Hi, I want a small two-wheeled robot that carries a BBC micro:bit, for our online shop. Parents and teachers buy it, and kids from about eight build it with screwdrivers and then program it. Count on 20,000 kits a year. Everything except the micro:bit should cost us about 12 dollars. It ships in a slim carton, 45 mm deep inside. Parcels get thrown, and the car will fall off 70 cm tables, so whatever breaks should be one cheap piece I can post. Cells put in backwards, or a motor plugged into the wrong header, mustn't kill it.

It runs in mazes with lanes 150 mm wide, where it turns on the spot, and under bridges 90 mm high. It has to climb and stand on 10 degree ramps and do at least 0.12 m/s. Kids across the table should be able to read the display as it drives towards them. Keep it under 160 g ready to drive. Use ordinary shop cells, 4.5 V in all, drawing no more than 1.5 W while driving with the lights off. A set should last four hours of lessons, with the car moving less than half the time. Changing cells shouldn't mean taking the car apart.

It carries up to 10 g: a 10 mm felt pen, or one of our clip-on modules (four contacts at 2.3 mm pitch between two 3.2 mm holes 16.4 mm apart). Toy bricks should fit on it: 4.8 mm pins on an 8 mm grid. The micro:bit is 51.6 x 42 x 1.6 mm, with five 4 mm ring holes 7.1 mm above its lower edge, at 0, 11.43 and 21.59 mm either side of the middle. Expect 25 N of pull on its USB plug and a 20 N thumb pushing back at the middle of the car's top edge.

The designer's answer:

**Turning in a lane, facing the table**

The lane settles the running gear. To turn on the spot, the car needs two driven wheels on one axle. Four wheels would scrub sideways, so a free ball carries the tail, 34 mm behind the axle.

The display decides where the controller goes. Lying flat it would make the lowest car, but a child a metre away with eyes 400 mm above the table looks down at only 22 degrees, so a flat display is seen almost edge on. I stand the board up and lean it back 20 degrees, which points it at that child. The cells go behind it. If they lay under the boards, their 12.8 mm holder would lift the top from 79 mm to 92 mm, and the bridge is 90.

The mass limit picks the cells. Three AAA weigh 33 g and the car comes to about 145 g. Three AA weigh about 69 g and would bring it to 181 g. A lithium pack would add a charger and shipping rules.

**Drive**

Bare gearmotors would need a driver board. A continuous-rotation servo of the 9 g class has its driver inside and takes one signal, so I buy two. They turn at 80 rpm. At that speed 0.12 m/s needs a wheel of at least 29 mm. I take 34.5 mm, which gives 0.14 m/s and leaves over 4 mm under the side plates.

With the pen aboard the car weighs 1.52 N. A 10 degree ramp asks 1.52 x sin 10° / 2 x 17.25 mm = 0.0023 N m of each wheel, against 0.03 running and 0.09 stalled. I estimate the centre of mass 8.5 mm behind the axle and 31 mm up; a pen at the tail moves it to about 11 and 34 mm. That leaves about 49% of the weight on the drive wheels uphill, so the tyres need a friction of 0.174 / 0.49 = 0.36 for the slope alone. The ball rubs in its dry socket; at a friction of 0.2 there, under half the weight, the tyres need (0.174 + 0.1) / 0.49, or nearly 0.6. Ribbed silicone should give that on a clean ramp. The servo's plain bushes carry about half a newton per wheel on the level.

The wheel is moulded polycarbonate, pushed on to the servo's 21-tooth spline and held by one screw. The teeth carry the torque. The silicone tyre stretches 0.8 mm over a beaded rim.

**Five flat plates and one post**

A moulded tub would need a large tool with side actions for the servo windows, and one crack would scrap the whole chassis. Five laser-cut PETG plates need no mould, pack flat and can be posted singly. Acrylic is brittle, and its splinters can cut a child; PETG is much tougher. Polycarbonate sheet would take a fall better still, but it chars under the laser. I pay for moulds only where the shape needs them: wheel, tyre and caster socket.

The plates are 2.7 mm thick. Front, back and base plates stand between two identical side plates 55 mm apart, with tabs in slots cut 0.3 mm oversize. The sheet is gauged to 0.15 mm, so the thickest still enters. Tab ends are chamfered 0.8 mm, because a child has to find several slots at once.

Screwed corner brackets would do the same job with many more loose parts. Instead, one 5 mm steel binding post ties the sides together. Its screw seats on the end of the barrel, not on the plate. The barrel is 60.5 mm long over plates that measure 60.4 mm, so tightening draws in even the thickest sheet by only 0.1 mm a side.

Each servo stands through a window in its side plate, with two M2 screws through its lugs. At stall they take 0.09 N m / 28 mm = 3.2 N each. Their holes are tapped, since a child easily starts a thread-forming screw askew.

The base plate carries the caster: a 12 mm steel ball snapped into an acetal socket, which two nylon push rivets hold. The plate ends in a fork for the pen, and a rubber band, one in each kit, ties the pen in. The back plate has two brick holes 16 mm apart and keeps the slack of the leads in the bay ahead of it.

**The thumb on the top edge**

The second board, behind the controller, carries the cell holder, headers, regulator and slide switch. It ends in two ears, each with a brick hole, 32 mm apart. Five brass standoffs join it to the controller and carry the signals and the supply. The front plate rises between the boards and closes round the three inner standoffs, so the five screws make one stack of it all. Behind, the cell holder leans on the binding post.

A 20 N push at the valley between the ears acts 30.5 mm above the post, and the front plate's tabs sit 19.3 mm below the post. The tabs therefore take 20 x 30.5 / 19.3 = 32 N, and the post takes 52 N.
- Front plate, through the three standoff holes: 32 N x 13.65 mm on the 18.1 mm that remain gives 20 MPa; PETG yields near 50.
- Rear board, at its standoff holes: about 33 MPa.
- Post, if all the load sat at mid-span: 52 x 55 / 4 / 12.3 mm³ = 58 MPa.

All three are modest for their materials.

**Supply and leads**

The cells feed a fuse, a guard against reversed cells and one 3.3 V switching regulator rated 1 A. With a linear one, fresh cells at 4.8 V would give 4.8 V x (2 x 0.15 + 0.03) A = 1.6 W on the level, over the 1.5 W allowed. Both servos stalled, the controller and a module draw 0.8 + 0.03 + 0.12 = 0.95 A. The ears' LEDs must be held within the remaining 0.05 A. All three headers carry the same supply, so a servo on the wrong one only answers to another pin.

The floor board, between the side plates, has two colour LEDs underneath and the module's contacts at its front edge. The front plate is cut away just ahead of them. The floor board's lead is laced through it, so a pull misses the solder. No lead crosses a moving joint.

**Building it and opening it**

The boards come soldered. The child fits the cells, lays the front plate over the standoffs and screws the controller down. A servo goes into each side plate. The left side lies flat with the post through it, and the floor board, back plate, base plate and stack stand in its slots. The right side goes over them, then the post's screw. Caster, wheels and plugs follow.

The price of the post is the cell change. It runs along the backs of the middle and lower cells. The child has to unplug the leads, undo the post, lift off the right side with its wheel and slide the stack out.

**Check against the brief**

- Lane: met. The tail corners sweep a circle of about 116 mm.
- Bridge: met, 79 mm at the ears, but not with a pen standing in the fork; whether it must is still to be asked of the shop.
- Speed: met on the servo's rating, 0.14 m/s.
- Ramp: torque is ample; grip depends on the ball's drag. By my estimate it stands nose-down to about 15 degrees, or 13 with a module at the nose, if gear friction holds the wheels; there is no brake. A sudden stop downhill may tip it on its nose. On 10 degrees (8.4 - 5.4) / 31 x 9.81 = 0.95 m/s² lifts the tail, and a stop within 0.15 s exceeds that, or with a module at the nose one within about 0.3 s lifts it, so the code must slow the wheels more gently. To be tested.
- Display: met, it faces 20 degrees upward.
- Mass: 145 g estimated, to be weighed.
- Power: met by the sum, and to be tested. On the level, at a regulator efficiency of 85%, the car takes 3.3 V x (2 x 0.15 + 0.03) A / 0.85 = 1.28 W, however fresh the cells.
- Four hours: standing, the car takes 3.3 V x 0.03 A / 0.85 = 0.12 W, so moving half the time it averages 0.70 W. At a mean of 1.2 V a cell that is 0.194 A, which a 0.8 Ah cell gives for 4.1 hours. That is 3% to spare on an assumed capacity, without the standing servos' draw or any lights, so it isn't shown. Before release it must be worked out from the cells' discharge curve, down to the 1.09 V each at which the servos lose their 3 V. To be tested. Driven without a pause, I expect about two hours.
- Cell change: missed, as described. The post must move up clear of the cells' backs, so that they come out from behind, past the leads, with both sides on. The side plates must grow to reach it, the headers and slide switch must make room, and the thumb's load has to be worked out again. The model doesn't have this yet.
- Pen and module: both have their places. The model's list of pieces still lacks the pen's rubber band, so the kit's packing list must add it. The pen stands 48.5 mm behind the axle, so it draws an arc when the car turns on the spot.
- Bricks and micro:bit: met in place. Holes lie on multiples of 8 mm, and the standoffs follow the rings. At 4.8 mm the holes equal the pins, so their grip is to be tested.
- USB pull: 5 N a screw and 12.5 N a tab are small. The socket's own solder is to be tested.
- Thumb push: plates, board and post hold at the middle of the edge. A push on an ear's tip, 12 mm higher, and the bought plastic holder at 52 N are to be tested.
- Reversed cells and wrong header: covered by the guard and the equal headers. A plug turned end for end isn't blocked, and that needs a test. It returns a servo's current through a controller pin made for a few milliamps, so the headers need keyed shrouds, or the signal lines resistors.
- Carton: the deepest piece, the rear board with its holder, is 20 mm. Packing to be tested.
- Falls: to be tested. PETG can still break, but any plate can be replaced alone without glue. The ears stand highest, though, and breaking one costs the whole rear board; unless the test clears them, they must become a separate piece. A trial cut must show that the tabs fit their slots.
- Screwdriver build: met, with one slotted driver and two cross-head sizes. A fingertip has to keep the post's barrel from turning, since its head has no slot.
- Cost: not costed. Cut sheet, catalogue servos with built-in drivers and a catalogue cell holder serve it. The whole kit, with the PETG and the switching regulator, must be priced against the 12 dollars before release, with the laser time for 100,000 plates a year.

design.py (build123d, millimetres) builds the pieces and their assembly, and ends with product, the parts list, where each made piece names the folder of its shop programs. Its other words: bodies: what moves as one, the first standing still; joins: how the copies of a body hold; joints: a tree, each at 0 in the pose drawn; flexible: thin and springy; rolls: how it runs on the floor; cables: drawn only; order: each copy with the way it comes from, and how far; show: about six seconds of the product at work; along: threaded on before the wire is fixed; yearly: how many are made in a year; spec: the ratings, loads, sizes and flows of such a product; drives: what moves each axis; tools: tool points with their payload. Part 1 of 2:

FILE: design.py
"""Ring:bit Car V2: a two-wheeled teaching robot with a micro:bit. x is its right, y its front, z up."""
from math import cos, hypot, pi, radians, sin, tan

from build123d import *

DRAFT = 0.6  # degrees, on the moulded pieces

# Wheels. The axle lies along x, over the origin.
WHEEL_D, TYRE_W, TYRE_SHOULDER = 34.5, 7.5, 2.2
TREAD_RIBS, TREAD_GROOVE, TREAD_DEPTH = 96, 0.45, 0.25
RIM_D, RIM_BORE, RIM_W = 29, 25.5, 7
BEAD_W, BEAD_H = 2.4, 0.7  # the bead that keeps the tyre on its rim
TYRE_STRETCH = 0.8  # on the diameter
SPOKES, SPOKE_W, SPOKE_T, SPOKE_ROOT_R, SPOKE_TIP_R, WEB_R = 4, 2.6, 2.4, 4.8, 1.2, 0.8
HUB_D, HUB_PROUD, HUB_WEB, HUB_HOLE = 7.4, 0.2, 1, 2.2
HUB_MOUTH_D, HUB_LEAD_IN, WINDOW_D = 5.2, 0.6, 25.4
TYRE_X = 40.7
AXLE_Z = WHEEL_D / 2

# Servo of the 9 g class, with a 21-tooth spline. The window in the side plate locates it, and two machine screws clamp its lugs: 3 N each at stall.
SERVO_L, SERVO_W, SERVO_BELOW, SERVO_ABOVE, SERVO_CORNER = 22.8, 12, 18.5, 4.3, 0.6
SERVO_Y = -5.5  # the middle of its case, from the axle
GEAR_CAP_D, GEAR_CAP_H, IDLER_CAP_D, IDLER_Y = 11.7, 9.1, 5.4, -6
LUG_SPAN, LUG_T, LUG_PITCH, LUG_HOLE, LUG_SLIT, LUG_R = 32, 2.4, 28, 2.2, 1.1, 1
SERVO_SEAMS, SEAM, CASE_SCREW_D = (-14.5, -2.9), 0.2, 1.9
LEAD_EXIT = 16.8  # below the lugs
SPLINE_D, SPLINE_ROOT, SPLINE_TEETH, SPLINE_L, SPLINE_GRIP = 4.8, 4.3, 21, 3.1, 0.03
JOURNAL_L, OUTPUT_PILOT, OUTPUT_PILOT_DEPTH, BUSH_PLAY = 4, 1.6, 6, 0.06
OUTPUT_GEAR_D, OUTPUT_GEAR_T = 9.6, 2
TAPPING_D, TAPPING_L, TAPPING_PITCH = 2, 6, 0.9  # the wheel's screw
LUG_SCREW_D, LUG_SCREW_PITCH, LUG_SCREW_L, LUG_HEAD_D, LUG_HEAD_H = 2, 0.4, 6, 4, 1.6  # ISO 7045 M2 in a cut thread, since a child easily starts a thread-forming screw askew

# Chassis plates. Places on the side plate are (y, z) from the axle.
PLATE_T, INNER_W, TAB_PROUD, SLOT_PLAY, CORNER_R = 2.7, 55, 1.3, 0.3, 2
SHEET_TOLERANCE = 0.15  # extruded sheet, gauged before cutting; the thickest leaves half the slots' play
TAB_LEAD_IN, SERVO_WINDOW_R = 0.8, 0.5
SIDE_OUTLINE = [(-49.5, 15.5), (-46.5, 25), (-38, 31), (-23, 34), (-8, 31), (5, 21.5), (14, 10.5), (19.3, -1.5),
                (19.5, -8), (13, -12), (0, -12.5), (-15, -11.5), (-29, -8.3), (-40, -2.3), (-47, 6)]
BACK_Y, BACK_Z, BACK_H, BACK_TAB = -41, 15.5, 19.5, 8.5
BRICK_HOLE, BRICK_PITCH = 4.8, 8  # toy-brick pins on their 8 mm grid
BASE_Z, BASE_TAB_Y, BASE_TAB, BASE_SHOULDER, BASE_TAIL = -2.8, -30, 10, -36, -43.5
BASE_FRONT = -22.5
FORK_ROOT, FORK_SPLAY, FORK_L, FORK_W, PEN_R = (7, -41), 14, 12.5, 6, 5
FRONT_BOTTOM, FRONT_TAB_V, FRONT_TAB = -17.2, -6.4, 10
CREST_W, CREST_TOP = 34, 13  # between the boards the front plate closes over the three inner standoffs
MODULE_GAP_W, MODULE_GAP_TOP, MODULE_GAP_R = 25.4, -11.2, 1.5

# Binding post, M4 x 60, in round holes. Its screw seats on the barrel's end, so that tightening doesn't bend the side plates:
# they lie flat between the heads, and the thickest sheet is drawn in by 0.1 a side (6 N, 3 MPa). Nothing hangs on friction.
POST_D, POST_HEAD_D, POST_HEAD_H, POST_HEAD_R, POST_CHAMFER = 5, 9.5, 1.7, 0.8, 0.3
POST_THREAD, POST_PITCH, POST_TAP_DEPTH, POST_DRILL, POST_DRILL_DEPTH = 4, 0.7, 9.5, 3.3, 12
POST_RELIEF_D, POST_RELIEF_L = 4.1, 1.5  # takes the screw's neck and the run-out of its thread
POST_SCREW_L, POST_SLOT_W, POST_SLOT_DEPTH = 8, 1, 0.8
POST_PLAY, POST_END_PLAY, POST_TAPER = 0.2, 0.1, 0.6
# The board stack is screwed together through the front plate, and leans on the post between the holder's tongues.
# To change cells, the post's screw is undone and the right side lifts off with its wheel; the stack then slides off the post.
POST_NEST = 1.1

# Caster.
BALL_D, BALL_PLAY, CASTER_Y = 12, 0.2, -34
SOCKET_D, PRONG_W, PRONG_TIP_Z, PRONG_CHAMFER, ARCH_Z, ARCH_RISE = 17.2, 4.4, 2.4, 0.6, 8.5, 0.65
LIP_D, LIP_LAND, MOUTH_D = 11.4, 0.3, 12.6
LIP_WINDOW_R, LIP_WINDOW_W = 4.5, 4.6  # windows through the flange above the lips
SHUT_OFF = 3  # degrees, all round these windows, where the mould's blades shut on its core
FLANGE_T, FLANGE_R, EAR_D = 1.8, 1.5, 8
RIVET_X, RIVET_D, RIVET_HOLE, RIVET_HEAD_D, RIVET_HEAD_H = 8, 3, 3.1, 6.4, 1.6  # nylon rivet R3065
RIVET_BARB_D, RIVET_TAIL, RIVET_SLIT = 3.8, 2, 0.9

# The board stack. u runs to the robot's left, v up the boards from the controller's lower edge, w out of the display.
LEAN, STACK_Y, STACK_Z = 20, 13.2, 11.6
PCB_T, STACK_GAP = 1.6, 5.5
BIT_W, BIT_H, BIT_TOP_R, BIT_BOTTOM_R = 51.6, 42, 3, 2.5
RING_U, RING_V, RING_HOLE, RING_D = (-21.59, -11.43, 0, 11.43, 21.59), 7.1, 4, 5.8  # micro:bit edge connector
EDGE_PITCH, EDGE_WAYS, EDGE_GAP, EDGE_TOP, EDGE_T = 1.27, 40, 0.25, 5.7, 0.1
DISPLAY_V, DISPLAY_PITCH, DISPLAY_LED = 20.25, 4, (1, 2, 0.6)
BUTTON_U, BUTTON_V, BUTTON_W, BUTTON_H, PLUNGER_D, PLUNGER_H = 20.2, 21, 6.2, 3.2, 3.4, 0.8
RESET_AT, USB_V, USB_SIZE, JST_AT, JST_SIZE = (-8.6, 38.6), 39.9, (7.5, 5.6, 2.6), (-17, 39.2), (7.9, 6.4, 5.2)
USB_LEG_AT, USB_LEG, USB_PEG_AT, USB_PEG_D = (3.6, 40.7), (1.1, 1.7), (2.5, 38.1), 1.1  # soldered through the board
BIT_VIA_AT, BIT_VIA_D = (24.4, 21), 0.9
BIT_CHIPS = [(14, 27, 6), (-12, 25, 5), (19, 16, 2), (19, 20, 2)]  # u, v, size
SCREW_D, SCREW_PITCH, SCREW_L, SCREW_HEAD_D, SCREW_RIM, SCREW_SEAT = 3, 0.5, 8, 5.5, 0.35, 0.2  # ISO 7046 M3

EARED_W, EARED_BOTTOM, EARED_VALLEY, VALLEY_R = 52.6, -0.5, 43.3, 3
EAR_U, EAR_V, EAR_FLANK_R, EAR_TIP_R, EAR_HOLE_V, EAR_LED_V = 16, 40.3, 20, 7.5, 47.4, 53
SWITCH_AT, SWITCH_PEGS, SWITCH_PEG_OFFSET, SWITCH_PEG_HOLE = (-23.9, 35), 3, 0.33, 0.9  # slide switch PCM12, a finger's width above the side plate
HEADER_U, HEADER_V = (15.8, 6.7, -2.4), 38.4
PIN_PITCH, PIN_W, PIN_L, PIN_TAIL, PIN_HOLE, HEADER_FLAT = 2.54, 0.64, 6, 3, 1, 1.8  # 0.1 inch header
PLUG_SIZE, PLUG_NOSE, PLUG_WINDOW = (7.9, 2.6, 14), 1, (3.8, 5.8)
CONTACT_W, CONTACT_L, CONTACT_GRIP = 1.7, 9, 0.04

# Leads of three cores. Their slack lies in loops in the bay ahead of the back plate.
WIRE_D, U_TURN_X, U_TURN_Y = 1.1, 3, 9.8
LEFT_LEAD = [(-14.5, -28, 53), (-12.5, -29.5, 46), (-12.5, -26, 38.5), (-12.5, -25.5, 31), (-9, -30.5, 28), (-6, -34.5, 33), (-8, -33.5, 38.5),
             (-15, -34, 41), (-22, -34.5, 39.5), (-25.5, -34.5, 33), (-21.5, -36, 28.5), (-16, -37.5, 29.5), (-8, -37.5, 36.5), (0, -36.5, 38.5),
             (3.5, -31, 38), (2, -24, 34), (-2, -20.5, 27), (-4.5, -15, 20), (-4, -7, 17.5)]
RIGHT_LEAD = [(-5.5, -28, 53), (-3.5, -29.5, 45.5), (-3, -27, 37.5), (-2, -27, 30.5), (0, -32, 25), (6.5, -37, 25), (17, -37.5, 27), (23.5, -37, 33),
              (22, -35, 38.5), (16, -33.5, 40), (10.5, -33, 38), (8, -32.5, 32), (5.5, -30.5, 26), (5.5, -23.5, 22), (4.5, -15, 19), (4, -7, 17.5)]
FLOOR_LEAD = [(-3, -26.5, 19.5), (1, -25, 23.5), (7, -22.5, 28.5), (15, -21.5, 29.5), (22, -24, 29.5), (23.5, -28.5, 24), (18, -30, 20.5), (10, -27.5, 20.5),
              (3, -24, 19.5), (0, -18, 17)]
PARKED_PLUG = (-23.5, -26.6)  # the floor board's plug lies in the bay until a lesson puts it on the free header

STANDOFF_D, STANDOFF_FLANGE_D, STANDOFF_FLANGE_T = 5, 7, 2.5
STANDOFF_PILOT_D, STANDOFF_PILOT_L, STANDOFF_HOLE, STANDOFF_CHAMFER = 4.3, 1.3, 4.4, 0.2

# Cell holder for three IEC LR03, bought with its contacts and springs. Its own z rises from the back of the eared board.
HOLDER_V, HOLDER_W, HOLDER_H, HOLDER_R, HOLDER_EDGE_R = 18.7, 36.2, 12.8, 5, 0.5
HOLDER_WALL, END_WALL, SIDE_WALL_H = 1.1, 1.7, 8.2
DIVIDER_H, ROOT_R = 6.3, 0.4
CELL_D, CELL_L, CELL_NUB_D, CELL_NUB_L, CELL_PITCH, CELL_Z, CELL_PLAY = 10.3, 44.3, 3.7, 1.2, 11.7, 6.3, 0.3
# An outer cell rolls in over its divider, through a gap of 10.15: the largest, 10.5, bends the lips by 0.35 (9 N). Its spring alone holds the middle cell.
LIP_FROM, LIP_TO, LIP_Y, LIP_R, LIP_WINDOW_Y, CELL_WAY_IN = 8.3, 22.7, 15.9, 1, 14.8, 18
NOTCH_W, NOTCH_Z, TONGUE_R, RECESS_D, RECESS_DEPTH = 1.3, 10, 2.5, 8, 0.5
SLIT_W, SLIT_Z, SLIT_TOP, SLIT_FOOT = 1.2, 2.3, 8.5, 5.6
TAG_T, TAG_D, TAG_BRIDGE, TAG_PIN_W, TAG_PIN_PROUD, TAG_OFFSET, TAG_R = 0.3, 7, 2.4, 1.1, 1.2, 5.5, 0.3
TAG_HOLE, TAG_WINDOW = 1.4, (1.2, 1.6)  # in the board and in the holder's floor
EYELET_D, EYELET_BORE, EYELET_HOLE, EYELET_HEAD_D, EYELET_HEAD_H = 2.5, 1.7, 2.6, 5.5, 0.8
EYELET_ROLL_D, EYELET_ROLL_H, EYELET_PETALS, EYELET_SPLIT = 4, 0.4, 6, 0.3
# Conical springs: the eye is riveted under an eyelet, and the tip bears inside the 4.3 flat of an LR03's minus end with 5 N.
SPRING_WIRE, SPRING_D, SPRING_TIP_D, SPRING_CLOSE_PITCH, SPRING_FREE = 0.5, 7.4, 4, 0.6, 10
SPRING_TURNS = (0.75, 0.75, 2, 1.5, 0.5)  # eye, spiral, close coils, cone, tip

# Floor board. Its parts face the floor.
FLOOR_TOP, FLOOR_FRONT, FLOOR_TAB_Y, FLOOR_TAB, FLOOR_R = -6.2, 17.3, 12.3, 4.5, 1
FLOOR_REAR, FLOOR_RELIEF, FLOOR_LEAD_Y = -18.5, 2.5, -9
FLOOR_REAR_TAB_Y = -11  # a second tab a side lies in a notch of the servo's window, under the servo
LACE_Y, LACE_HOLE = -16, 1.4  # the lead is laced through the board, so that a pull misses its solder
MODULE_X, MODULE_Y, MODULE_HOLE, MODULE_PITCH, CONTACT_HOLE = 8.2, 12, 3.2, 2.3, 0.9

# Worked out from the sizes above.
SIDE_X = INNER_W / 2
OUTER_X = SIDE_X + PLATE_T
TAB_SPAN = 2 * (OUTER_X + TAB_PROUD)
POST_L = 2 * OUTER_X + POST_END_PLAY
EARED_FRONT = -PCB_T - STACK_GAP
EARED_BACK = EARED_FRONT - PCB_T
FRONT_FACE = -PCB_T - SLOT_PLAY / 2
POST_V, POST_W = HOLDER_V - CELL_PITCH / 2, EARED_BACK - HOLDER_H + POST_NEST - POST_D / 2
END_X = EARED_W / 2 - END_WALL
TAG_X = END_X - TAG_T / 2
PLUS_X = END_X - TAG_T - EYELET_HEAD_H
SPRING_L = END_X - TAG_T + PLUS_X - CELL_L
EYELET_GRIP = TAG_T + END_WALL - RECESS_DEPTH
CELL_ROWS = [(CELL_PITCH, -1), (0, 1), (-CELL_PITCH, -1)]  # y in the holder, and the side of the plus pole
TAG_PINS = {"plus": (-TAG_X, CELL_PITCH), "upper": (TAG_X, 0), "lower": (-TAG_X, 0), "minus": (TAG_X, TAG_OFFSET - CELL_PITCH)}
HUB_X = TYRE_X - RIM_W / 2 - HUB_PROUD
SPLINE_TOP = HUB_X + SPLINE_L - SIDE_X
SOCKET_TOP = AXLE_Z + BASE_Z
EDGE_U = [u for u in ((k - (EDGE_WAYS - 1) / 2) * EDGE_PITCH for k in range(EDGE_WAYS)) if min(abs(u - r) for r in RING_U) > 2 * EDGE_PITCH]
SLOPE = tan(radians(DRAFT))
UP = (Align.CENTER, Align.CENTER, Align.MIN)
DOWN = (Align.CENTER, Align.CENTER, Align.MAX)


def on_side(v, w):
    """A place in the board stack as (y, z) from the axle."""
    return STACK_Y - v * sin(radians(LEAN)) + w * cos(radians(LEAN)), STACK_Z + v * cos(radians(LEAN)) + w * sin(radians(LEAN))


def corners(sketch, test):
    return [v for v in sketch.vertices() if test(v.X, v.Y)]


def near(a, b):
    return abs(a - b) < 0.01


def spline_outline(grip=0):
    """The servo's serrated shaft, less a press fit on the diameter."""
    radii = ((SPLINE_D - grip) / 2, (SPLINE_ROOT - grip) / 2)
    return [(radii[k % 2] * cos(k * pi / SPLINE_TEETH), radii[k % 2] * sin(k * pi / SPLINE_TEETH)) for k in range(2 * SPLINE_TEETH)]


def turned(profile):
    """A solid of revolution about z from its (r, z) corners."""
    with BuildPart(mode=Mode.PRIVATE) as body:
        with BuildSketch(Plane.XZ):
            Polygon(*profile, align=None)
        revolve(axis=Axis.Z)
    return body.part


# ---- Chassis ----

def tab_ends(sketch, span=TAB_SPAN):
    return corners(sketch, lambda x, y: near(abs(x), span / 2))


def make_side_plate():
    with BuildPart() as plate:
        with BuildSketch():
            with BuildLine():
                Spline(*SIDE_OUTLINE, periodic=True)
            make_face()
            with Locations((SERVO_Y, 0)):
                RectangleRounded(SERVO_L + SLOT_PLAY, SERVO_W + SLOT_PLAY, SERVO_WINDOW_R, mode=Mode.SUBTRACT)
            with Locations((BACK_Y, BACK_Z)):
                Rectangle(PLATE_T + SLOT_PLAY, BACK_TAB + SLOT_PLAY, mode=Mode.SUBTRACT)
            with Locations((BASE_TAB_Y, BASE_Z + PLATE_T / 2)):
                Rectangle(BASE_TAB + SLOT_PLAY, PLATE_T + SLOT_PLAY, mode=Mode.SUBTRACT)
            with Locations(on_side(FRONT_TAB_V, FRONT_FACE - PLATE_T / 2)):
                Rectangle(PLATE_T + SLOT_PLAY, FRONT_TAB + SLOT_PLAY, rotation=LEAN, mode=Mode.SUBTRACT)
            with Locations(*[(y, FLOOR_TOP - PCB_T / 2) for y in (FLOOR_TAB_Y, FLOOR_REAR_TAB_Y)]):
                Rectangle(FLOOR_TAB + SLOT_PLAY, PCB_T + SLOT_PLAY, mode=Mode.SUBTRACT)
            with Locations(on_side(POST_V, POST_W)):
                Circle((POST_D + POST_PLAY) / 2, mode=Mode.SUBTRACT)
        extrude(amount=PLATE_T)
        with Locations((SERVO_Y, 0, PLATE_T)), GridLocations(LUG_PITCH, 0, 2, 1):
            Hole(LUG_SCREW_D / 2)
    return plate.part


def make_back_plate():
    with BuildPart() as plate:
        with BuildSketch() as flat:
            RectangleRounded(INNER_W, BACK_H, CORNER_R)
            Rectangle(TAB_SPAN, BACK_TAB)
            chamfer(tab_ends(flat), TAB_LEAD_IN)
            with GridLocations(2 * BRICK_PITCH, 0, 2, 1):
                Circle(BRICK_HOLE / 2, mode=Mode.SUBTRACT)
        extrude(amount=PLATE_T)
    return plate.part


def make_front_plate():
    """Its top stands between the two boards. The standoffs pass through it, so that the five screws make it one with the stack."""
    with BuildPart() as plate:
        with BuildSketch() as flat:
            with Locations((0, FRONT_BOTTOM)):
                Rectangle(INNER_W, RING_V - FRONT_BOTTOM, align=(Align.CENTER, Align.MIN))
                Rectangle(CREST_W, CREST_TOP - FRONT_BOTTOM, align=(Align.CENTER, Align.MIN))
                fillet(corners(flat, lambda x, y: near(y, CREST_TOP) or near(y, FRONT_BOTTOM) and near(abs(x), SIDE_X)), CORNER_R)
            with Locations((0, FRONT_TAB_V)):
                Rectangle(TAB_SPAN, FRONT_TAB)
            chamfer(tab_ends(flat), TAB_LEAD_IN)
            with Locations((0, FRONT_BOTTOM)):
                RectangleRounded(MODULE_GAP_W, 2 * (MODULE_GAP_TOP - FRONT_BOTTOM), MODULE_GAP_R, mode=Mode.SUBTRACT)
            fillet(corners(flat, lambda x, y: near(y, FRONT_BOTTOM) and near(abs(x), MODULE_GAP_W / 2)), MODULE_GAP_R)
            with Locations(*[(u, RING_V + SLOT_PLAY / 2) for u in RING_U]):
                Circle((STANDOFF_D + SLOT_PLAY) / 2, mode=Mode.SUBTRACT)  # three holes and two open seats for the standoffs
        extrude(amount=PLATE_T)
    return plate.part


def make_base_plate():
    """Carries the caster; the fork at its tail takes a felt pen."""
    with BuildPart() as plate:
        with BuildSketch() as flat:
            with BuildLine():
                Polyline((-SIDE_X, BASE_SHOULDER), (-SIDE_X, BASE_FRONT), (SIDE_X, BASE_FRONT), (SIDE_X, BASE_SHOULDER))
                ThreePointArc((SIDE_X, BASE_SHOULDER), (0, BASE_TAIL), (-SIDE_X, BASE_SHOULDER))
            make_face()
            for side in (-1, 1):
                with Locations(Location((side * FORK_ROOT[0], FORK_ROOT[1]), side * FORK_SPLAY - 90)):
                    SlotCenterPoint((FORK_L / 2, 0), (FORK_L, 0), FORK_W)
            fillet(corners(flat, lambda x, y: abs(x) < FORK_ROOT[0] and y > BASE_TAIL - 1), PEN_R)
            fillet(corners(flat, lambda x, y: FORK_ROOT[0] < abs(x) < SIDE_X - 1 and y > BASE_TAIL), CORNER_R / 2)
            with Locations((0, BASE_TAB_Y)):
                Rectangle(TAB_SPAN, BASE_TAB)
            chamfer(tab_ends(flat), TAB_LEAD_IN)
            with Locations((0, CASTER_Y)), GridLocations(2 * RIVET_X, 0, 2, 1):
                Circle((RIVET_D + SLOT_PLAY) / 2, mode=Mode.SUBTRACT)
        extrude(amount=PLATE_T)
    return plate.part


def make_post_barrel():
    with BuildPart() as barrel:
        Cylinder(POST_HEAD_D / 2, POST_HEAD_H, align=UP)
        fillet(barrel.edges().sort_by(Axis.Z)[-1], POST_HEAD_R)
        Cylinder(POST_D / 2, POST_L - POST_TAPER, align=DOWN)
        point = POST_DRILL / 2 / tan(radians(59))
        with Locations((0, 0, -POST_L)):
            Cone((POST_D - POST_CHAMFER) / 2, POST_D / 2, POST_TAPER, align=UP)
            Cylinder(POST_RELIEF_D / 2, POST_RELIEF_L, align=UP, mode=Mode.SUBTRACT)
            add(turned([(0, 0), (POST_THREAD / 2, 0), (POST_THREAD / 2, POST_TAP_DEPTH), (POST_DRILL / 2, POST_TAP_DEPTH),
                        (POST_DRILL / 2, POST_DRILL_DEPTH), (0, POST_DRILL_DEPTH + point)]), mode=Mode.SUBTRACT)
    return barrel.part


def make_post_screw():
    with BuildPart() as screw:
        Cylinder(POST_HEAD_D / 2, POST_HEAD_H, align=UP)
        fillet(screw.edges().sort_by(Axis.Z)[-1], POST_HEAD_R)
        Cylinder(POST_THREAD / 2, POST_SCREW_L, align=DOWN)
        chamfer(screw.edges().filter_by(GeomType.CIRCLE).sort_by(Axis.Z)[0], POST_CHAMFER)
        with Locations((0, 0, POST_HEAD_H)):
            Box(POST_HEAD_D, POST_SLOT_W, POST_SLOT_DEPTH, align=DOWN, mode=Mode.SUBTRACT)
    return screw.part


# ---- Caster ----

def lip_windows():
    """What is hollow above the four lips of the caster, up through its flange."""
    seat_r, centre = (BALL_D + BALL_PLAY) / 2, BALL_D / 2
    with BuildPart(mode=Mode.PRIVATE) as windows:
        with BuildSketch(Plane.XY.offset(PRONG_TIP_Z)):
            with PolarLocations(LIP_WINDOW_R, 4, start_angle=45):
                Rectangle(seat_r, LIP_WINDOW_W, align=(Align.MIN, Align.CENTER))
        extrude(amount=SOCKET_TOP - PRONG_TIP_Z, taper=-SHUT_OFF)
        with BuildSketch(Plane.XZ):
            with Locations((0, centre)):
                Circle(seat_r)
            split(bisect_by=Plane.YZ)
            Polygon((0, centre), (seat_r, centre), (seat_r + (SOCKET_TOP - centre) * tan(radians(SHUT_OFF)), SOCKET_TOP), (0, SOCKET_TOP), align=None)
        revolve(axis=Axis.Z, mode=Mode.INTERSECT)
    return windows.part


def make_caster_socket():
    """Four prongs hold the ball below its equator. The origin is on the floor, under the ball."""
    seat_r, centre, flange_z = (BALL_D + BALL_PLAY) / 2, BALL_D / 2, SOCKET_TOP - FLANGE_T
    lip_z = centre - (seat_r ** 2 - (LIP_D / 2) ** 2) ** 0.5
    flank = PRONG_W / 2 ** 0.5
    with BuildPart() as socket:
        with BuildSketch(Plane.XY.offset(flange_z)):
            Circle(SOCKET_D / 2)
        extrude(amount=PRONG_TIP_Z - flange_z, taper=DRAFT)
        chamfer(socket.edges().sort_by(Axis.Z)[0], PRONG_CHAMFER)
        for x, y in ((1, 0), (-1, 0), (0, 1), (0, -1)):  # open gaps at the rivets, arches fore and aft
            top = flange_z + 1 if x else ARCH_Z
            for reach in (flank + 0.5, SOCKET_D / 2 + 0.5):
                half = reach - flank
                with BuildSketch(Plane(origin=(x * reach, y * reach, 0), x_dir=(-y, x, 0), z_dir=(x, y, 0))):
                    with BuildLine():
                        Polyline((-half, top), (-half - 2 * SLOPE * top, 0), (half + 2 * SLOPE * top, 0), (half, top))
                        SagittaArc((-half, top), (half, top), ARCH_RISE * half)
                    make_face()
            loft(ruled=True, mode=Mode.SUBTRACT)
        with BuildSketch(Plane.XY.offset(flange_z)) as flange:
            Circle(SOCKET_D / 2)
            with GridLocations(2 * RIVET_X, 0, 2, 1):
                Circle(EAR_D / 2)
            fillet(corners(flange, lambda x, y: abs(y) > 1), FLANGE_R)
            with GridLocations(2 * RIVET_X, 0, 2, 1):
                Circle(RIVET_HOLE / 2, mode=Mode.SUBTRACT)
        extrude(amount=FLANGE_T)
        with Locations((0, 0, centre)):
            Sphere(seat_r, mode=Mode.SUBTRACT)
        add(turned([(0, PRONG_TIP_Z), (MOUTH_D / 2, PRONG_TIP_Z), (LIP_D / 2, lip_z - LIP_LAND), (LIP_D / 2, centre), (0, centre)]), mode=Mode.SUBTRACT)
        add(lip_windows(), mode=Mode.SUBTRACT)
    return socket.part


def make_ball():
    with BuildPart() as ball:
        Sphere(BALL_D / 2)
    return ball.part


def make_push_rivet():
    grip = PLATE_T + FLANGE_T
    with BuildPart() as rivet:
        add(turned([(0, RIVET_HEAD_H), (RIVET_HEAD_D / 2, RIVET_HEAD_H), (RIVET_HEAD_D / 2, 0), (RIVET_D / 2, 0), (RIVET_D / 2, -grip),
                    (RIVET_BARB_D / 2, -grip), (RIVET_D / 2 - 0.4, -grip - RIVET_TAIL), (0, -grip - RIVET_TAIL)]))
        fillet(rivet.edges().filter_by(GeomType.CIRCLE).sort_by(Axis.Z)[-1], RIVET_HEAD_H / 2)
        with Locations((0, 0, -1)):
            Box(RIVET_SLIT, RIVET_HEAD_D, grip + RIVET_TAIL, align=DOWN, mode=Mode.SUBTRACT)
    return rivet.part


# ---- Drive ----

def make_servo_case():
    """z is the output axis, from the face of the lugs; x points to the motor's end."""
    middle = -SERVO_Y
    with BuildPart() as case:
        with BuildSketch(Plane.XY.offset(-SERVO_BELOW)):
            with Locations((middle, 0)):
                RectangleRounded(SERVO_L, SERVO_W, SERVO_CORNER)
        extrude(amount=SERVO_BELOW + SERVO_ABOVE)
        for z in SERVO_SEAMS:
            with BuildSketch(Plane.XY.offset(z)):
                with Locations((middle, 0)):
                    Rectangle(SERVO_L + 1, SERVO_W + 1)
                    RectangleRounded(SERVO_L - 2 * SEAM, SERVO_W - 2 * SEAM, SERVO_CORNER, mode=Mode.SUBTRACT)
            extrude(amount=SEAM, mode=Mode.SUBTRACT)
        with BuildSketch():
            with Locations((middle, 0)):
                RectangleRounded(LUG_SPAN, SERVO_W, LUG_R)
                with GridLocations(LUG_PITCH, 0, 2, 1):
                    Circle(LUG_HOLE / 2, mode=Mode.SUBTRACT)
                with GridLocations(LUG_SPAN, 0, 2, 1):
                    Rectangle(LUG_SPAN - LUG_PITCH, LUG_SLIT, mode=Mode.SUBTRACT)
        extrude(amount=-LUG_T)
        with BuildSketch(Plane.XY.offset(SERVO_ABOVE)):
            Circle(GEAR_CAP_D / 2)
            SlotCenterPoint((-IDLER_Y / 2, 0), (-IDLER_Y, 0), IDLER_CAP_D)
        extrude(amount=GEAR_CAP_H - SERVO_ABOVE)
        chamfer(case.faces().sort_by(Axis.Z)[-1].edges(), 0.3)
        with Locations((0, 0, GEAR_CAP_H)):
            Cylinder((SPLINE_D + BUSH_PLAY) / 2, JOURNAL_L, align=DOWN, mode=Mode.SUBTRACT)
        with Locations((0, 0, GEAR_CAP_H - JOURNAL_L + BUSH_PLAY)):
            Cylinder(OUTPUT_GEAR_D / 2 + 0.2, OUTPUT_GEAR_T + 2 * BUSH_PLAY, align=DOWN, mode=Mode.SUBTRACT)
        with Locations((middle, 0, -SERVO_BELOW)), GridLocations(SERVO_L - 3, SERVO_W - 3, 2, 2):
            Cylinder(CASE_SCREW_D / 2, 0.4, align=UP, mode=Mode.SUBTRACT)
        with Locations((middle - SERVO_L / 2, 0, -LEAD_EXIT)):
            Box(2, 3 * WIRE_D + 0.5, WIRE_D + 0.3, mode=Mode.SUBTRACT)
    return case.part


def make_servo_output():
    with BuildPart() as output:
        with Locations((0, 0, GEAR_CAP_H - JOURNAL_L)):
            Cylinder(OUTPUT_GEAR_D / 2, OUTPUT_GEAR_T, align=DOWN)
            Cylinder(SPLINE_D / 2, SPLINE_TOP - SPLINE_L - GEAR_CAP_H + JOURNAL_L, align=UP)
        with BuildSketch(Plane.XY.offset(SPLINE_TOP - SPLINE_L)):
            Polygon(*spline_outline(), align=None)
        extrude(amount=SPLINE_L)
        with Locations((0, 0, SPLINE_TOP)):
            Hole(OUTPUT_PILOT / 2, OUTPUT_PILOT_DEPTH)
    return output.part


def make_wheel():
    """A cup that opens outward, along z; the origin is the middle of the rim."""
    inner, lean = -RIM_W / 2, SLOPE * 2
    hub_z, web_z, edge_r = inner - HUB_PROUD, inner + SPOKE_T, RIM_D / 2 - lean * (RIM_W - BEAD_W) / 2
    hub_top = hub_z + SPLINE_L + HUB_WEB
    with BuildPart() as wheel:
        with BuildSketch(Plane.XZ) as section:
            Polygon((HUB_HOLE / 2, hub_z), (HUB_D / 2, hub_z), (HUB_D / 2, inner), (edge_r, inner), (RIM_D / 2, -BEAD_W / 2), (RIM_D / 2 + BEAD_H, -BEAD_W / 4),
                    (RIM_D / 2 + BEAD_H, BEAD_W / 4), (RIM_D / 2, BEAD_W / 2), (edge_r, -inner), (RIM_BORE / 2 + lean * (RIM_W - SPOKE_T), -inner),
                    (RIM_BORE / 2, web_z), (HUB_D / 2, web_z), (HUB_D / 2, hub_top), (HUB_HOLE / 2, hub_top), align=None)
            fillet(corners(section, lambda r, z: near(z, web_z)), WEB_R)
        revolve(axis=Axis.Z)
        with BuildSketch(Plane.XY.offset(inner)) as windows:
            Circle(WINDOW_D / 2)
            with PolarLocations(0, SPOKES // 2, angular_range=180):
                Rectangle(RIM_D, SPOKE_W, mode=Mode.SUBTRACT)
            fillet(corners(windows, lambda x, y: hypot(x, y) < SPOKE_W), SPOKE_ROOT_R)
            fillet(corners(windows, lambda x, y: near(hypot(x, y), WINDOW_D / 2)), SPOKE_TIP_R)
        extrude(amount=RIM_W, mode=Mode.SUBTRACT)
        with Locations((0, 0, hub_z)):
            Cone(HUB_MOUTH_D / 2, HUB_MOUTH_D / 2 - HUB_LEAD_IN, HUB_LEAD_IN, align=UP, mode=Mode.SUBTRACT)
        with BuildSketch(Plane.XY.offset(hub_z)):
            Polygon(*spline_outline(SPLINE_GRIP), align=None)
        extrude(amount=SPLINE_L, mode=Mode.SUBTRACT)
    return wheel.part


def make_tyre():
    bore = (RIM_D - TYRE_STRETCH) / 2
    with BuildPart() as tyre:
        with BuildSketch(Plane.XZ) as section:
            Polygon((bore, -TYRE_W / 2), (WHEEL_D / 2, -TYRE_W / 2), (WHEEL_D / 2, TYRE_W / 2), (bore, TYRE_W / 2), (bore, BEAD_W / 2),
                    (bore + BEAD_H, BEAD_W / 4), (bore + BEAD_H, -BEAD_W / 4), (bore, -BEAD_W / 2), align=None)
            fillet(section.vertices().group_by(Axis.X)[-1], TYRE_SHOULDER)
        revolve(axis=Axis.Z)
        with PolarLocations(WHEEL_D / 2, TREAD_RIBS, start_angle=180 / TREAD_RIBS):
            Box(2 * TREAD_DEPTH, TREAD_GROOVE, TYRE_W, mode=Mode.SUBTRACT)
    return tyre.part


def pan_screw(d, length, head_d, head_h):
    lead_in = 0.3
    with BuildPart() as screw:
        add(turned([(0, head_h), (head_d / 2, head_h), (head_d / 2, 0), (d / 2, 0), (d / 2, lead_in - length), (d / 2 - lead_in, -length), (0, -length)]))
        fillet(screw.edges().filter_by(GeomType.CIRCLE).sort_by(Axis.Z)[-1], 0.7)
        add(cross_recess(head_h, 2.2), mode=Mode.SUBTRACT)
    return screw.part


def make_wheel_screw():
    return pan_screw(TAPPING_D, TAPPING_L, 3.8, 1.6)


def make_lug_screw():
    return pan_screw(LUG_SCREW_D, LUG_SCREW_L, LUG_HEAD_D, LUG_HEAD_H)


def cross_recess(top, span):
    with BuildPart(mode=Mode.PRIVATE) as recess:
        with Locations((0, 0, top)):
            Box(span, span / 4, span / 2, align=DOWN)
            Box(span / 4, span, span / 2, align=DOWN)
            Cone(span / 6, span / 2, span / 2, align=DOWN, mode=Mode.INTERSECT)
    return recess.part


# ---- Boards ----

def make_eared_board():
    """x is u and y is v; the side with the parts faces the controller."""
    with BuildSketch() as ear:
        for side in (-1, 1):
            with Locations((side * (EAR_FLANK_R - EARED_W / 2 + EAR_U), 0)):
                Circle(EAR_FLANK_R, mode=Mode.ADD if side < 0 else Mode.INTERSECT)
        split(bisect_by=Plane.ZX)
        fillet(ear.vertices().sort_by(Axis.Y)[-1], EAR_TIP_R)
    with BuildPart() as board:
        with BuildSketch() as flat:
            with Locations((0, EARED_BOTTOM)):
                Rectangle(EARED_W, EAR_V - EARED_BOTTOM, align=(Align.CENTER, Align.MIN))
                fillet(flat.vertices().group_by(Axis.Y)[0], CORNER_R)
                Rectangle(2 * EAR_U, EARED_VALLEY - EARED_BOTTOM, align=(Align.CENTER, Align.MIN))
            with Locations((-EAR_U, EAR_V), (EAR_U, EAR_V)):
                add(ear.sketch)
            fillet(corners(flat, lambda x, y: near(y, EARED_VALLEY)), VALLEY_R)
            with Locations((-EAR_U, EAR_HOLE_V), (EAR_U, EAR_HOLE_V)):
                Circle(BRICK_HOLE / 2, mode=Mode.SUBTRACT)
            with Locations(*[(u, RING_V) for u in RING_U]):
                Circle(STANDOFF_HOLE / 2, mode=Mode.SUBTRACT)
            with Locations(*[(u, HEADER_V) for u in HEADER_U]), GridLocations(PIN_PITCH, 0, 3, 1):
                Circle(PIN_HOLE / 2, mode=Mode.SUBTRACT)
            with Locations(*[(-x, HOLDER_V + y) for x, y in TAG_PINS.values()]):
                Circle(TAG_HOLE / 2, mode=Mode.SUBTRACT)
            with Locations((SWITCH_AT[0] - SWITCH_PEG_OFFSET, SWITCH_AT[1])), GridLocations(0, SWITCH_PEGS, 1, 2):
                Circle(SWITCH_PEG_HOLE / 2, mode=Mode.SUBTRACT)
        extrude(amount=PCB_T)
    return board.part


def make_floor_board():
    shoulder_l = FLOOR_TAB_Y - FLOOR_REAR_TAB_Y - FLOOR_TAB - 2 * FLOOR_RELIEF
    with BuildPart() as board:
        with BuildSketch() as flat:
            with Locations((0, FLOOR_REAR)):
                Rectangle(INNER_W - SLOT_PLAY - 2 * FLOOR_R, FLOOR_FRONT - FLOOR_REAR, align=(Align.CENTER, Align.MIN))
            with Locations((0, (FLOOR_TAB_Y + FLOOR_REAR_TAB_Y) / 2)):
                Rectangle(INNER_W - SLOT_PLAY, shoulder_l)
            with Locations((0, FLOOR_TAB_Y), (0, FLOOR_REAR_TAB_Y)):
                Rectangle(2 * OUTER_X, FLOOR_TAB)
            fillet(corners(flat, lambda x, y: abs(x) < SIDE_X - FLOOR_R), 0.8 * FLOOR_R)
            chamfer(tab_ends(flat, 2 * OUTER_X), TAB_LEAD_IN)
            with Locations((0, MODULE_Y)):
                with GridLocations(2 * MODULE_X, 0, 2, 1):
                    Circle(MODULE_HOLE / 2, mode=Mode.SUBTRACT)
                with GridLocations(MODULE_PITCH, 0, 4, 1):
                    Circle(CONTACT_HOLE / 2, mode=Mode.SUBTRACT)
            with Locations((0, FLOOR_LEAD_Y)), GridLocations(PIN_PITCH, 0, 3, 1):
                Circle(WIRE_D / 2, mode=Mode.SUBTRACT)
            with Locations((0, LACE_Y)), GridLocations(PIN_PITCH, 0, 3, 1):
                Circle(LACE_HOLE / 2, mode=Mode.SUBTRACT)
            with Locations((0, SWITCH_PEG_OFFSET)), GridLocations(SWITCH_PEGS, 0, 2, 1):
                Circle(SWITCH_PEG_HOLE / 2, mode=Mode.SUBTRACT)
        extrude(amount=PCB_T)
    return board.part


def make_standoff():
    """Soldered into the eared board; the front plate is captive between its flange and the controller."""
    with BuildPart() as standoff:
        Cylinder(STANDOFF_PILOT_D / 2, STANDOFF_PILOT_L, align=DOWN)
        Cylinder(STANDOFF_FLANGE_D / 2, STANDOFF_FLANGE_T, align=UP)
        Cylinder(STANDOFF_D / 2, STACK_GAP, align=UP)
        rims = standoff.edges().filter_by(GeomType.CIRCLE)
        chamfer([rims.sort_by(Axis.Z)[0], rims.sort_by(Axis.Z)[-1], rims.filter_by(lambda e: near(e.radius, STANDOFF_FLANGE_D / 2)).sort_by(Axis.Z)[-1]], STANDOFF_CHAMFER)
        with Locations((0, 0, STACK_GAP)):
            Hole(SCREW_D / 2)
    return standoff.part


def make_ring_screw():
    with BuildPart() as screw:
        cone_z = -SCREW_RIM - (SCREW_HEAD_D - SCREW_D) / 2
        add(turned([(0, 0), (SCREW_HEAD_D / 2, 0), (SCREW_HEAD_D / 2, -SCREW_RIM), (SCREW_D / 2, cone_z), (SCREW_D / 2, 0.3 - SCREW_L), (SCREW_D / 2 - 0.3, -SCREW_L), (0, -SCREW_L)]))
        add(cross_recess(0, 3.4), mode=Mode.SUBTRACT)
    return screw.part


def make_header_body():
    with BuildPart() as body:
        half, flat = PIN_PITCH / 2, HEADER_FLAT / 2
        with BuildSketch():
            with GridLocations(PIN_PITCH, 0, 3, 1):
                Polygon(*[(a * x, a * y) for a in (1, -1) for x, y in ((half, -flat), (half, flat), (flat, half), (-flat, half))], align=None)
                Rectangle(PIN_W, PIN_W, mode=Mode.SUBTRACT)
        extrude(amount=PIN_PITCH)
    return body.part


def make_header_pin():
    with BuildPart() as pin:
        with Locations((0, 0, -PIN_TAIL)):
            Box(PIN_W, PIN_W, PIN_TAIL + PIN_PITCH + PIN_L, align=UP)
        chamfer(pin.faces().sort_by(Axis.Z)[-1].edges(), PIN_W / 4)
    return pin.part


def make_plug_housing():
    width, thick, length = PLUG_SIZE
    with BuildPart() as housing:
        Box(width, thick, length, align=UP)
        chamfer(housing.edges().filter_by(Axis.Z).group_by(Axis.Y)[0], 0.4)  # the corners that mark its underside
        with GridLocations(PIN_PITCH, 0, 3, 1):
            Box(PIN_W + 0.3, PIN_W + 0.3, PLUG_NOSE, align=UP, mode=Mode.SUBTRACT)
            with Locations((0, 0, PLUG_NOSE)):
                Box(CONTACT_W, CONTACT_W, length, align=UP, mode=Mode.SUBTRACT)
            with Locations((0, thick / 2, PLUG_WINDOW[0])):
                Box(CONTACT_W, thick - CONTACT_W, PLUG_WINDOW[1] - PLUG_WINDOW[0], align=UP, mode=Mode.SUBTRACT)
            with Locations((0, thick / 2, PLUG_WINDOW[1])), GridLocations(CONTACT_W - 0.25, 0, 2, 1):
                Box(0.25, thick - CONTACT_W, 3, align=UP, mode=Mode.SUBTRACT)  # slits beside the lances
    return housing.part


def make_plug_contact():
    with BuildPart() as contact:
        Box(CONTACT_W, CONTACT_W, CONTACT_L, align=UP)
        Box(PIN_W - CONTACT_GRIP, PIN_W - CONTACT_GRIP, PIN_L, align=UP, mode=Mode.SUBTRACT)
    return contact.part


# ---- The cell holder, a bought unit ----

def lip_rooms():
    """What is hollow under the four lips, down through the floor."""
    seat_r, y = (CELL_D + CELL_PLAY) / 2, CELL_PITCH
    with BuildPart(mode=Mode.PRIVATE) as rooms:
        with BuildSketch(Plane.YZ.offset(LIP_FROM)):
            with Locations((y, CELL_Z)):
                Circle(seat_r)
            Polygon((y, 0), (y + seat_r + CELL_Z * SLOPE, 0), (y + seat_r, CELL_Z), (y, CELL_Z), align=None)
            Polygon((LIP_WINDOW_Y, 0), (HOLDER_W, 0), (HOLDER_W, HOLDER_H), (LIP_WINDOW_Y + HOLDER_H * SLOPE, HOLDER_H), align=None, mode=Mode.INTERSECT)
        extrude(amount=LIP_TO - LIP_FROM)
        mirror(about=Plane.YZ)
        mirror(about=Plane.XZ)
    return rooms.part


def make_cell_holder():
    inside_y = HOLDER_W / 2 - HOLDER_WALL
    with BuildPart() as holder:
        with BuildSketch(Plane.YZ) as end:
            Trapezoid(HOLDER_W, HOLDER_H, 90 - DRAFT, align=(Align.CENTER, Align.MIN))
            fillet(end.vertices().group_by(Axis.Y)[-1], HOLDER_R)
            with Locations((0, NOTCH_Z)), GridLocations(CELL_PITCH, 0, 2, 1):
                Rectangle(NOTCH_W, HOLDER_H, align=(Align.CENTER, Align.MIN), mode=Mode.SUBTRACT)
            fillet(corners(end, lambda y, z: near(z, HOLDER_H) and abs(abs(y) - CELL_PITCH / 2) < NOTCH_W), TONGUE_R)
        extrude(amount=EARED_W / 2, both=True)
        fillet(holder.edges().filter_by(lambda e: near(abs(e.center().X), EARED_W / 2) and e.center().Z > 1), HOLDER_EDGE_R)
        with BuildSketch(Plane.YZ):
            with GridLocations(CELL_PITCH, 0, 2, 1):
                with Locations((0, SLIT_Z)):
                    SlotOverall(SLIT_FOOT, SLIT_W)
                with Locations((0, (SLIT_Z + SLIT_TOP) / 2)):
                    SlotOverall(SLIT_TOP - SLIT_Z, SLIT_W, rotation=90)
        extrude(amount=EARED_W / 2, both=True, mode=Mode.SUBTRACT)
        with BuildSketch(Plane.XY.offset(HOLDER_WALL)):
            Rectangle(2 * (END_X - (CELL_Z - HOLDER_WALL) * SLOPE + 0.01), 2 * (inside_y - CELL_Z * SLOPE))
            with GridLocations(LIP_FROM + LIP_TO, 2 * inside_y, 2, 2):
                RectangleRounded(LIP_TO - LIP_FROM, 2 * (inside_y - LIP_Y), LIP_R, mode=Mode.SUBTRACT)
        extrude(amount=HOLDER_H, taper=-DRAFT, mode=Mode.SUBTRACT)
        with BuildSketch(Plane.XY.offset(SIDE_WALL_H)):
            Rectangle(2 * LIP_FROM, HOLDER_W + 1)
            with GridLocations(LIP_TO + END_X, 0, 2, 1):
                Rectangle(END_X - LIP_TO, HOLDER_W + 1)
        extrude(amount=HOLDER_H, taper=-2 * DRAFT, mode=Mode.SUBTRACT)
        with BuildSketch(Plane.XY.offset(HOLDER_WALL)):
            with GridLocations(0, CELL_PITCH, 1, 2):
                Rectangle(2 * LIP_TO, HOLDER_WALL)
        extrude(amount=DIVIDER_H - HOLDER_WALL, taper=DRAFT)
        roots = holder.edges().filter_by(Axis.X).filter_by(lambda e: near(e.center().Z, HOLDER_WALL) and e.length > 2 * LIP_TO - 1)
        fillet(roots, ROOT_R)
        add(lip_rooms(), mode=Mode.SUBTRACT)
        for side in (-1, 1):
            with Locations(*[Location((side * EARED_W / 2, y, CELL_Z), (0, side * 90, 0)) for y, _ in CELL_ROWS]):
                CounterBoreHole(EYELET_HOLE / 2, RECESS_D / 2, RECESS_DEPTH, END_WALL + 0.5)
        with Locations(*[(x - (TAG_WINDOW[0] - TAG_T) / 2 * x / abs(x), y, 0) for x, y in TAG_PINS.values()]):
            Box(*TAG_WINDOW, HOLDER_WALL, align=UP, mode=Mode.SUBTRACT)
    return holder.part


def tag(pin_x=0, second=False):
    """A contact strip, flat: its eye at the origin, its pin down through the board."""
    reach = CELL_Z + PCB_T + TAG_PIN_PROUD
    with BuildPart() as strip:
        with BuildSketch() as flat:
            eyes = [(0, 0), (CELL_PITCH, 0)] if second else [(0, 0)]
            with Locations(*eyes):
                Circle(TAG_D / 2)
            if second or pin_x:
                Rectangle(CELL_PITCH if second else pin_x + TAG_PIN_W / 2, TAG_BRIDGE, align=(Align.MIN, Align.CENTER))
            with Locations((pin_x, 0)):
                Rectangle(TAG_PIN_W, reach, align=(Align.CENTER, Align.MAX))
            fillet(corners(flat, lambda x, y: not near(y, 0)), TAG_R)
            with Locations(*eyes):
                Circle(EYELET_HOLE / 2, mode=Mode.SUBTRACT)
        extrude(amount=TAG_T / 2, both=True)
    return strip.part


def make_plus_tag():
    return tag()


def make_minus_tag():
    return tag(pin_x=TAG_OFFSET)


def make_link_tag():
    return tag(second=True)


def contact_rivet(grip):
    """A semi-tubular rivet as set: the head faces the cell, the tail is split and rolled over."""
    with BuildPart() as eyelet:
        Cylinder(EYELET_HEAD_D / 2, EYELET_HEAD_H, align=UP)
        fillet(eyelet.edges().sort_by(Axis.Z)[-1], EYELET_HEAD_H / 4)
        with Locations((0, 0, -grip)):
            Cylinder(EYELET_ROLL_D / 2, EYELET_ROLL_H, align=DOWN)
            with PolarLocations(EYELET_ROLL_D / 2, EYELET_PETALS):
                Box(EYELET_ROLL_D - EYELET_D - 0.2, EYELET_SPLIT, EYELET_ROLL_H, align=DOWN, mode=Mode.SUBTRACT)
        Cylinder(EYELET_D / 2, grip, align=DOWN)
        with Locations((0, 0, -grip / 2)):
            Cylinder(EYELET_BORE / 2, grip, align=DOWN, mode=Mode.SUBTRACT)
    return eyelet.part


def make_eyelet():
    return contact_rivet(EYELET_GRIP)


def make_spring_eyelet():
    return contact_rivet(EYELET_GRIP + SPRING_WIRE)


def make_cell_spring():
    """As fitted, from the tag to the cell."""
    r = SPRING_WIRE / 2
    eye, base, tip = EYELET_HOLE / 2 + r, SPRING_D / 2 - r, SPRING_TIP_D / 2 - r
    stations = [(eye, r), (eye, r), (base, r), (base, r + SPRING_TURNS[2] * SPRING_CLOSE_PITCH), (tip, SPRING_L - r), (tip, SPRING_L - r)]
    wound = [(r0 + (r1 - r0) * k / steps, z0 + (z1 - z0) * k / steps)
             for (r0, z0), (r1, z1), steps in zip(stations, stations[1:], (round(8 * turns) for turns in SPRING_TURNS)) for k in range(steps)]
    with BuildPart() as spring:
        with BuildLine():
            wire = Spline(*[(radius * cos(k * pi / 4), radius * sin(k * pi / 4), z) for k, (radius, z) in enumerate([*wound, stations[-1]])])
        with BuildSketch(Plane(origin=wire @ 0, z_dir=wire % 0)):
            Circle(r)
        sweep(path=wire, is_frenet=True)
    return spring.part


def make_cell():
    with BuildPart() as cell:
        Cylinder(CELL_D / 2, CELL_L - CELL_NUB_L, align=UP)
        fillet(cell.edges().filter_by(GeomType.CIRCLE), 0.45)
        Cylinder(CELL_NUB_D / 2, CELL_L, align=UP)
    return cell.part


# ---- The micro:bit, a bought unit; x is u, y is v, z is w ----

def controller_outline():
    with BuildSketch(mode=Mode.PRIVATE) as outline:
        Rectangle(BIT_W, BIT_H, align=(Align.CENTER, Align.MIN))
        fillet(outline.vertices().group_by(Axis.Y)[-1], BIT_TOP_R)
        fillet(outline.vertices().group_by(Axis.Y)[0], BIT_BOTTOM_R)
    return outline.sketch


def usb_feet():
    """The USB socket's two legs and two pegs, where they pass through the board."""
    with BuildSketch(mode=Mode.PRIVATE) as feet:
        with Locations((0, USB_LEG_AT[1])), GridLocations(2 * USB_LEG_AT[0], 0, 2, 1):
            SlotOverall(*USB_LEG[::-1], rotation=90)
        with Locations((0, USB_PEG_AT[1])), GridLocations(2 * USB_PEG_AT[0], 0, 2, 1):
            Circle(USB_PEG_D / 2)
    return feet.sketch


def make_controller():
    with BuildPart() as board:
        extrude(controller_outline(), amount=-PCB_T)
        with Locations(*[(u, RING_V) for u in RING_U]):
            CounterSinkHole(RING_HOLE / 2, RING_HOLE / 2 + SCREW_SEAT - EDGE_T, counter_sink_angle=90)
        extrude(usb_feet(), amount=-PCB_T, mode=Mode.SUBTRACT)
        with Locations(BIT_VIA_AT):
            Hole(BIT_VIA_D / 2)
        for u, v, size in BIT_CHIPS:
            with Locations((u, v, -PCB_T)):
                Box(size, size, 0.9, align=DOWN)
    return board.part


def make_ring_contact():
    with BuildPart() as contact:
        with BuildSketch():
            Circle(RING_D / 2)
            Rectangle(4 * EDGE_PITCH - EDGE_GAP, RING_V - EDGE_T, align=(Align.CENTER, Align.MAX))
        extrude(amount=EDGE_T)
        Cone(RING_HOLE / 2 + SCREW_SEAT - EDGE_T, RING_HOLE / 2 + SCREW_SEAT, EDGE_T, align=UP, mode=Mode.SUBTRACT)
    return contact.part


def edge_contact(u):
    with BuildPart() as contact:
        with BuildSketch():
            with Locations((0, EDGE_T)):
                Rectangle(EDGE_PITCH - EDGE_GAP, EDGE_TOP - EDGE_T, align=(Align.CENTER, Align.MIN))
            with Locations((-u, 0)):
                add(controller_outline(), mode=Mode.INTERSECT)
        extrude(amount=EDGE_T / 2, both=True)
    return contact.part


def make_edge_contact():
    return edge_contact(0)


def make_corner_contact():
    return edge_contact(EDGE_U[-1])


def make_display_led():
    width, length, height = DISPLAY_LED
    with BuildPart() as led:
        Box(width, length, height / 3, align=UP)
        Box(width, 0.6 * length, height, align=UP)
    return led.part


def make_button():
    with BuildPart() as button:
        with BuildSketch():
            RectangleRounded(BUTTON_W, BUTTON_W, 0.5)
        extrude(amount=BUTTON_H)
        with GridLocations(BUTTON_W - 1.8, BUTTON_W - 1.8, 2, 2):
            Cylinder(0.55, BUTTON_H + 0.3, align=UP)  # staked posts
        with GridLocations(BUTTON_W - 1.8, BUTTON_W, 2, 2):
            Box(0.8, 1.6, 1, align=UP)  # legs
        with Locations((0, 0, BUTTON_H)):
            Hole(PLUNGER_D / 2, PLUNGER_H)
    return button.part

def make_plunger():
    with BuildPart() as plunger:
        Cylinder(PLUNGER_D / 2, 2 * PLUNGER_H)
        fillet(plunger.faces().sort_by(Axis.Z)[-1].edges(), PLUNGER_H / 4)
    return plunger.part


def make_reset_button():
    with BuildPart() as button:
        Box(BUTTON_W, BUTTON_W, BUTTON_H, align=UP)
        Cylinder(PLUNGER_D / 2, BUTTON_H + PLUNGER_H, align=UP)
    return button.part


def make_usb_socket():
    """USB micro B."""
    width, depth, height = USB_SIZE
    with BuildPart() as socket:
        with BuildSketch(Plane.XZ) as shell:
            Rectangle(width, height, align=(Align.CENTER, Align.MIN))
            chamfer(shell.vertices().group_by(Axis.Y)[0], 0.9)
        extrude(amount=depth / 2, both=True)
        offset(amount=-0.3, openings=socket.faces().sort_by(Axis.Y)[-1], kind=Kind.INTERSECTION)
        with Locations((0, -0.5, 0.6 * height)):
            Box(5, depth - 1.2, 0.6)
        with Locations((0, 0.5, height)), GridLocations(4.8, 0, 2, 1):
            Box(0.8, 1.2, 0.6, mode=Mode.SUBTRACT)
        with Locations((0, USB_LEG_AT[1] - USB_V)), GridLocations(2 * USB_LEG_AT[0], 0, 2, 1):
            Box(0.3, USB_LEG[0], height / 2, align=UP)
        extrude(Pos(0, -USB_V) * usb_feet(), amount=-PCB_T - EDGE_T)
    return socket.part


def make_battery_socket():
    """JST PH, two ways."""
    width, depth, height = JST_SIZE
    with BuildPart() as socket:
        Box(width, depth, height, align=UP)
        with Locations((0, 1, height / 2)):
            Box(width - 2.6, depth, height - 1.4, mode=Mode.SUBTRACT)
        with Locations((0, -0.5, height / 2)), GridLocations(2, 0, 2, 1):
            Box(0.5, depth - 2, 0.5)
    return socket.part


# ---- Places ----

def stack(u=0, v=0, w=0):
    y, z = on_side(v, w)
    return Plane(origin=(-u, y, AXLE_Z + z), x_dir=(-1, 0, 0), z_dir=(0, cos(radians(LEAN)), sin(radians(LEAN)))).location


def behind(u, v, w):
    """On the back of a board: x to the robot's right, z rearward."""
    return stack(u, v, w) * Rot(0, 180, 0)


def across(side, x, y=0, z=0):
    """z points outward on that side, x rearward; y and z are from the axle."""
    return Plane(origin=(side * x, y, AXLE_Z + z), x_dir=(0, -1, 0), z_dir=(side, 0, 0)).location


HOLDER = behind(0, HOLDER_V, EARED_BACK)
SIDES = (-1, 1)
PLUGS = [*(behind(u, HEADER_V, EARED_BACK - PIN_PITCH) for u in HEADER_U[:2]),
         Plane(origin=(*PARKED_PLUG, SOCKET_TOP + PLATE_T + PLUG_SIZE[1] / 2), x_dir=(0, 1, 0), z_dir=(1, 0, 0)).location]
WAYS = (-PIN_PITCH, 0, PIN_PITCH)


def in_holder(x, y, way):
    """On a cell's axis, z along it."""
    return HOLDER * Location((x, y, CELL_Z), (0, way * 90, 0))


def tag_place(x, y, way):
    """Against an end wall, the strip's x running up (1) or down (-1) the holder."""
    return HOLDER * Plane(origin=(x, y, CELL_Z), x_dir=(0, way, 0), z_dir=(way, 0, 0)).location


def lead(plug, way, ends, fan, pitch, colours):
    """Three cores side by side, from a plug's contacts along a way, then fanned out through the (point, heading) pairs of ends."""
    plane = Plane(plug)
    points = [plane.origin + plane.z_dir * PLUG_SIZE[2], *map(Vector, way), *(Vector(point) for point, _ in ends)]
    bends = [((b - a).normalized() + (c - b).normalized()).normalized() for a, b, c in zip(points, points[1:len(way) + 1], points[2:])]
    runs = [plane.z_dir, *bends, *(Vector(heading) for _, heading in ends)]
    sides = [plane.x_dir]
    for run in runs[1:]:
        sides.append((sides[-1] - run * sides[-1].dot(run)).normalized())
    twist = (sides[-1].get_signed_angle(Vector(fan), runs[-1]) + 90) % 180 - 90
    turns = [twist * min(max(k - 3, 0) / (len(way) - 6), 1) for k in range(len(points))]
    sides = [side.rotate(Axis((0, 0, 0), run), turn) for side, run, turn in zip(sides, runs, turns)]
    pitches = [PIN_PITCH, (PIN_PITCH + WIRE_D) / 2, *[WIRE_D] * (len(way) - 1), *[pitch] * len(ends)]
    cores = []
    for k, colour in zip((-1, 0, 1), colours):
        crimp = plane.origin + plane.x_dir * k * PIN_PITCH + plane.z_dir * (PLUG_NOSE + CONTACT_L)
        stations = [(crimp, plane.z_dir), *((point + side * k * step, run) for point, side, step, run in zip(points, sides, pitches, runs))]
        cores.append({"d": WIRE_D, "finish": colour, "through": [["chassis", list(point), list(run)] for point, run in stations]})
    return cores


def servo_lead(side, plug, way):
    exit_x, front = SIDE_X - LEAD_EXIT, SERVO_Y + SERVO_L / 2
    u_turn = [(side * U_TURN_X, front, AXLE_Z), (side * (U_TURN_X + exit_x) / 2, U_TURN_Y, AXLE_Z)]
    ends = [((side * exit_x, front - 1, AXLE_Z), (0, -1, 0))]
    return lead(plug, way + u_turn, ends, (0, 0, 1), WIRE_D, ("#f08018 plastic", "#d01820 plastic", "#5a3428 plastic"))


def floor_lead(plug):
    """Down through the lace holes, round under the board and up into its pads."""
    top, loop_r = AXLE_Z + FLOOR_TOP, (FLOOR_LEAD_Y - LACE_Y) / 2
    under = top - PCB_T
    ends = [((0, LACE_Y, top), (0, 0, -1)), ((0, LACE_Y, under), (0, 0, -1)), ((0, LACE_Y + loop_r, under - loop_r), (0, 1, 0)), ((0, FLOOR_LEAD_Y, under), (0, 0, 1))]
    return lead(plug, FLOOR_LEAD, ends, (1, 0, 0), PIN_PITCH, ("#f0c810 plastic", "#d01820 plastic", "black plastic"))


def copies(name, *numbers):
    return [f"{name}-{n}" for n in numbers]


def put(names, way=None, travel=15):
    return {"put": names, "from": list(way), "travel": travel} if way else {"put": names}


def drive_side(n, side):
    """A side plate with its servo screwed on from the inside."""
    inward = (-side, 0, 0)
    return [put([f"Side plate-{n}"]), put([f"Servo case-{n}", f"Servo output-{n}"], inward), put(copies("Lug screw", 2 * n - 1, 2 * n), inward, 25)]


def unit(body, part, n):
    return [f"{body}-{n}", *copies(part, 3 * n - 2, 3 * n - 1, 3 * n)]


if __name__ == "__main__":
    side_plate, servo_case, servo_output, wheel, tyre = make_side_plate(), make_servo_case(), make_servo_output(), make_wheel(), make_tyre()
    lug_screw, wheel_screw, push_rivet, standoff, ring_screw = make_lug_screw(), make_wheel_screw(), make_push_rivet(), make_standoff(), make_ring_screw()
    header_body, header_pin, plug_housing, plug_contact = make_header_body(), make_header_pin(), make_plug_housing(), make_plug_contact()
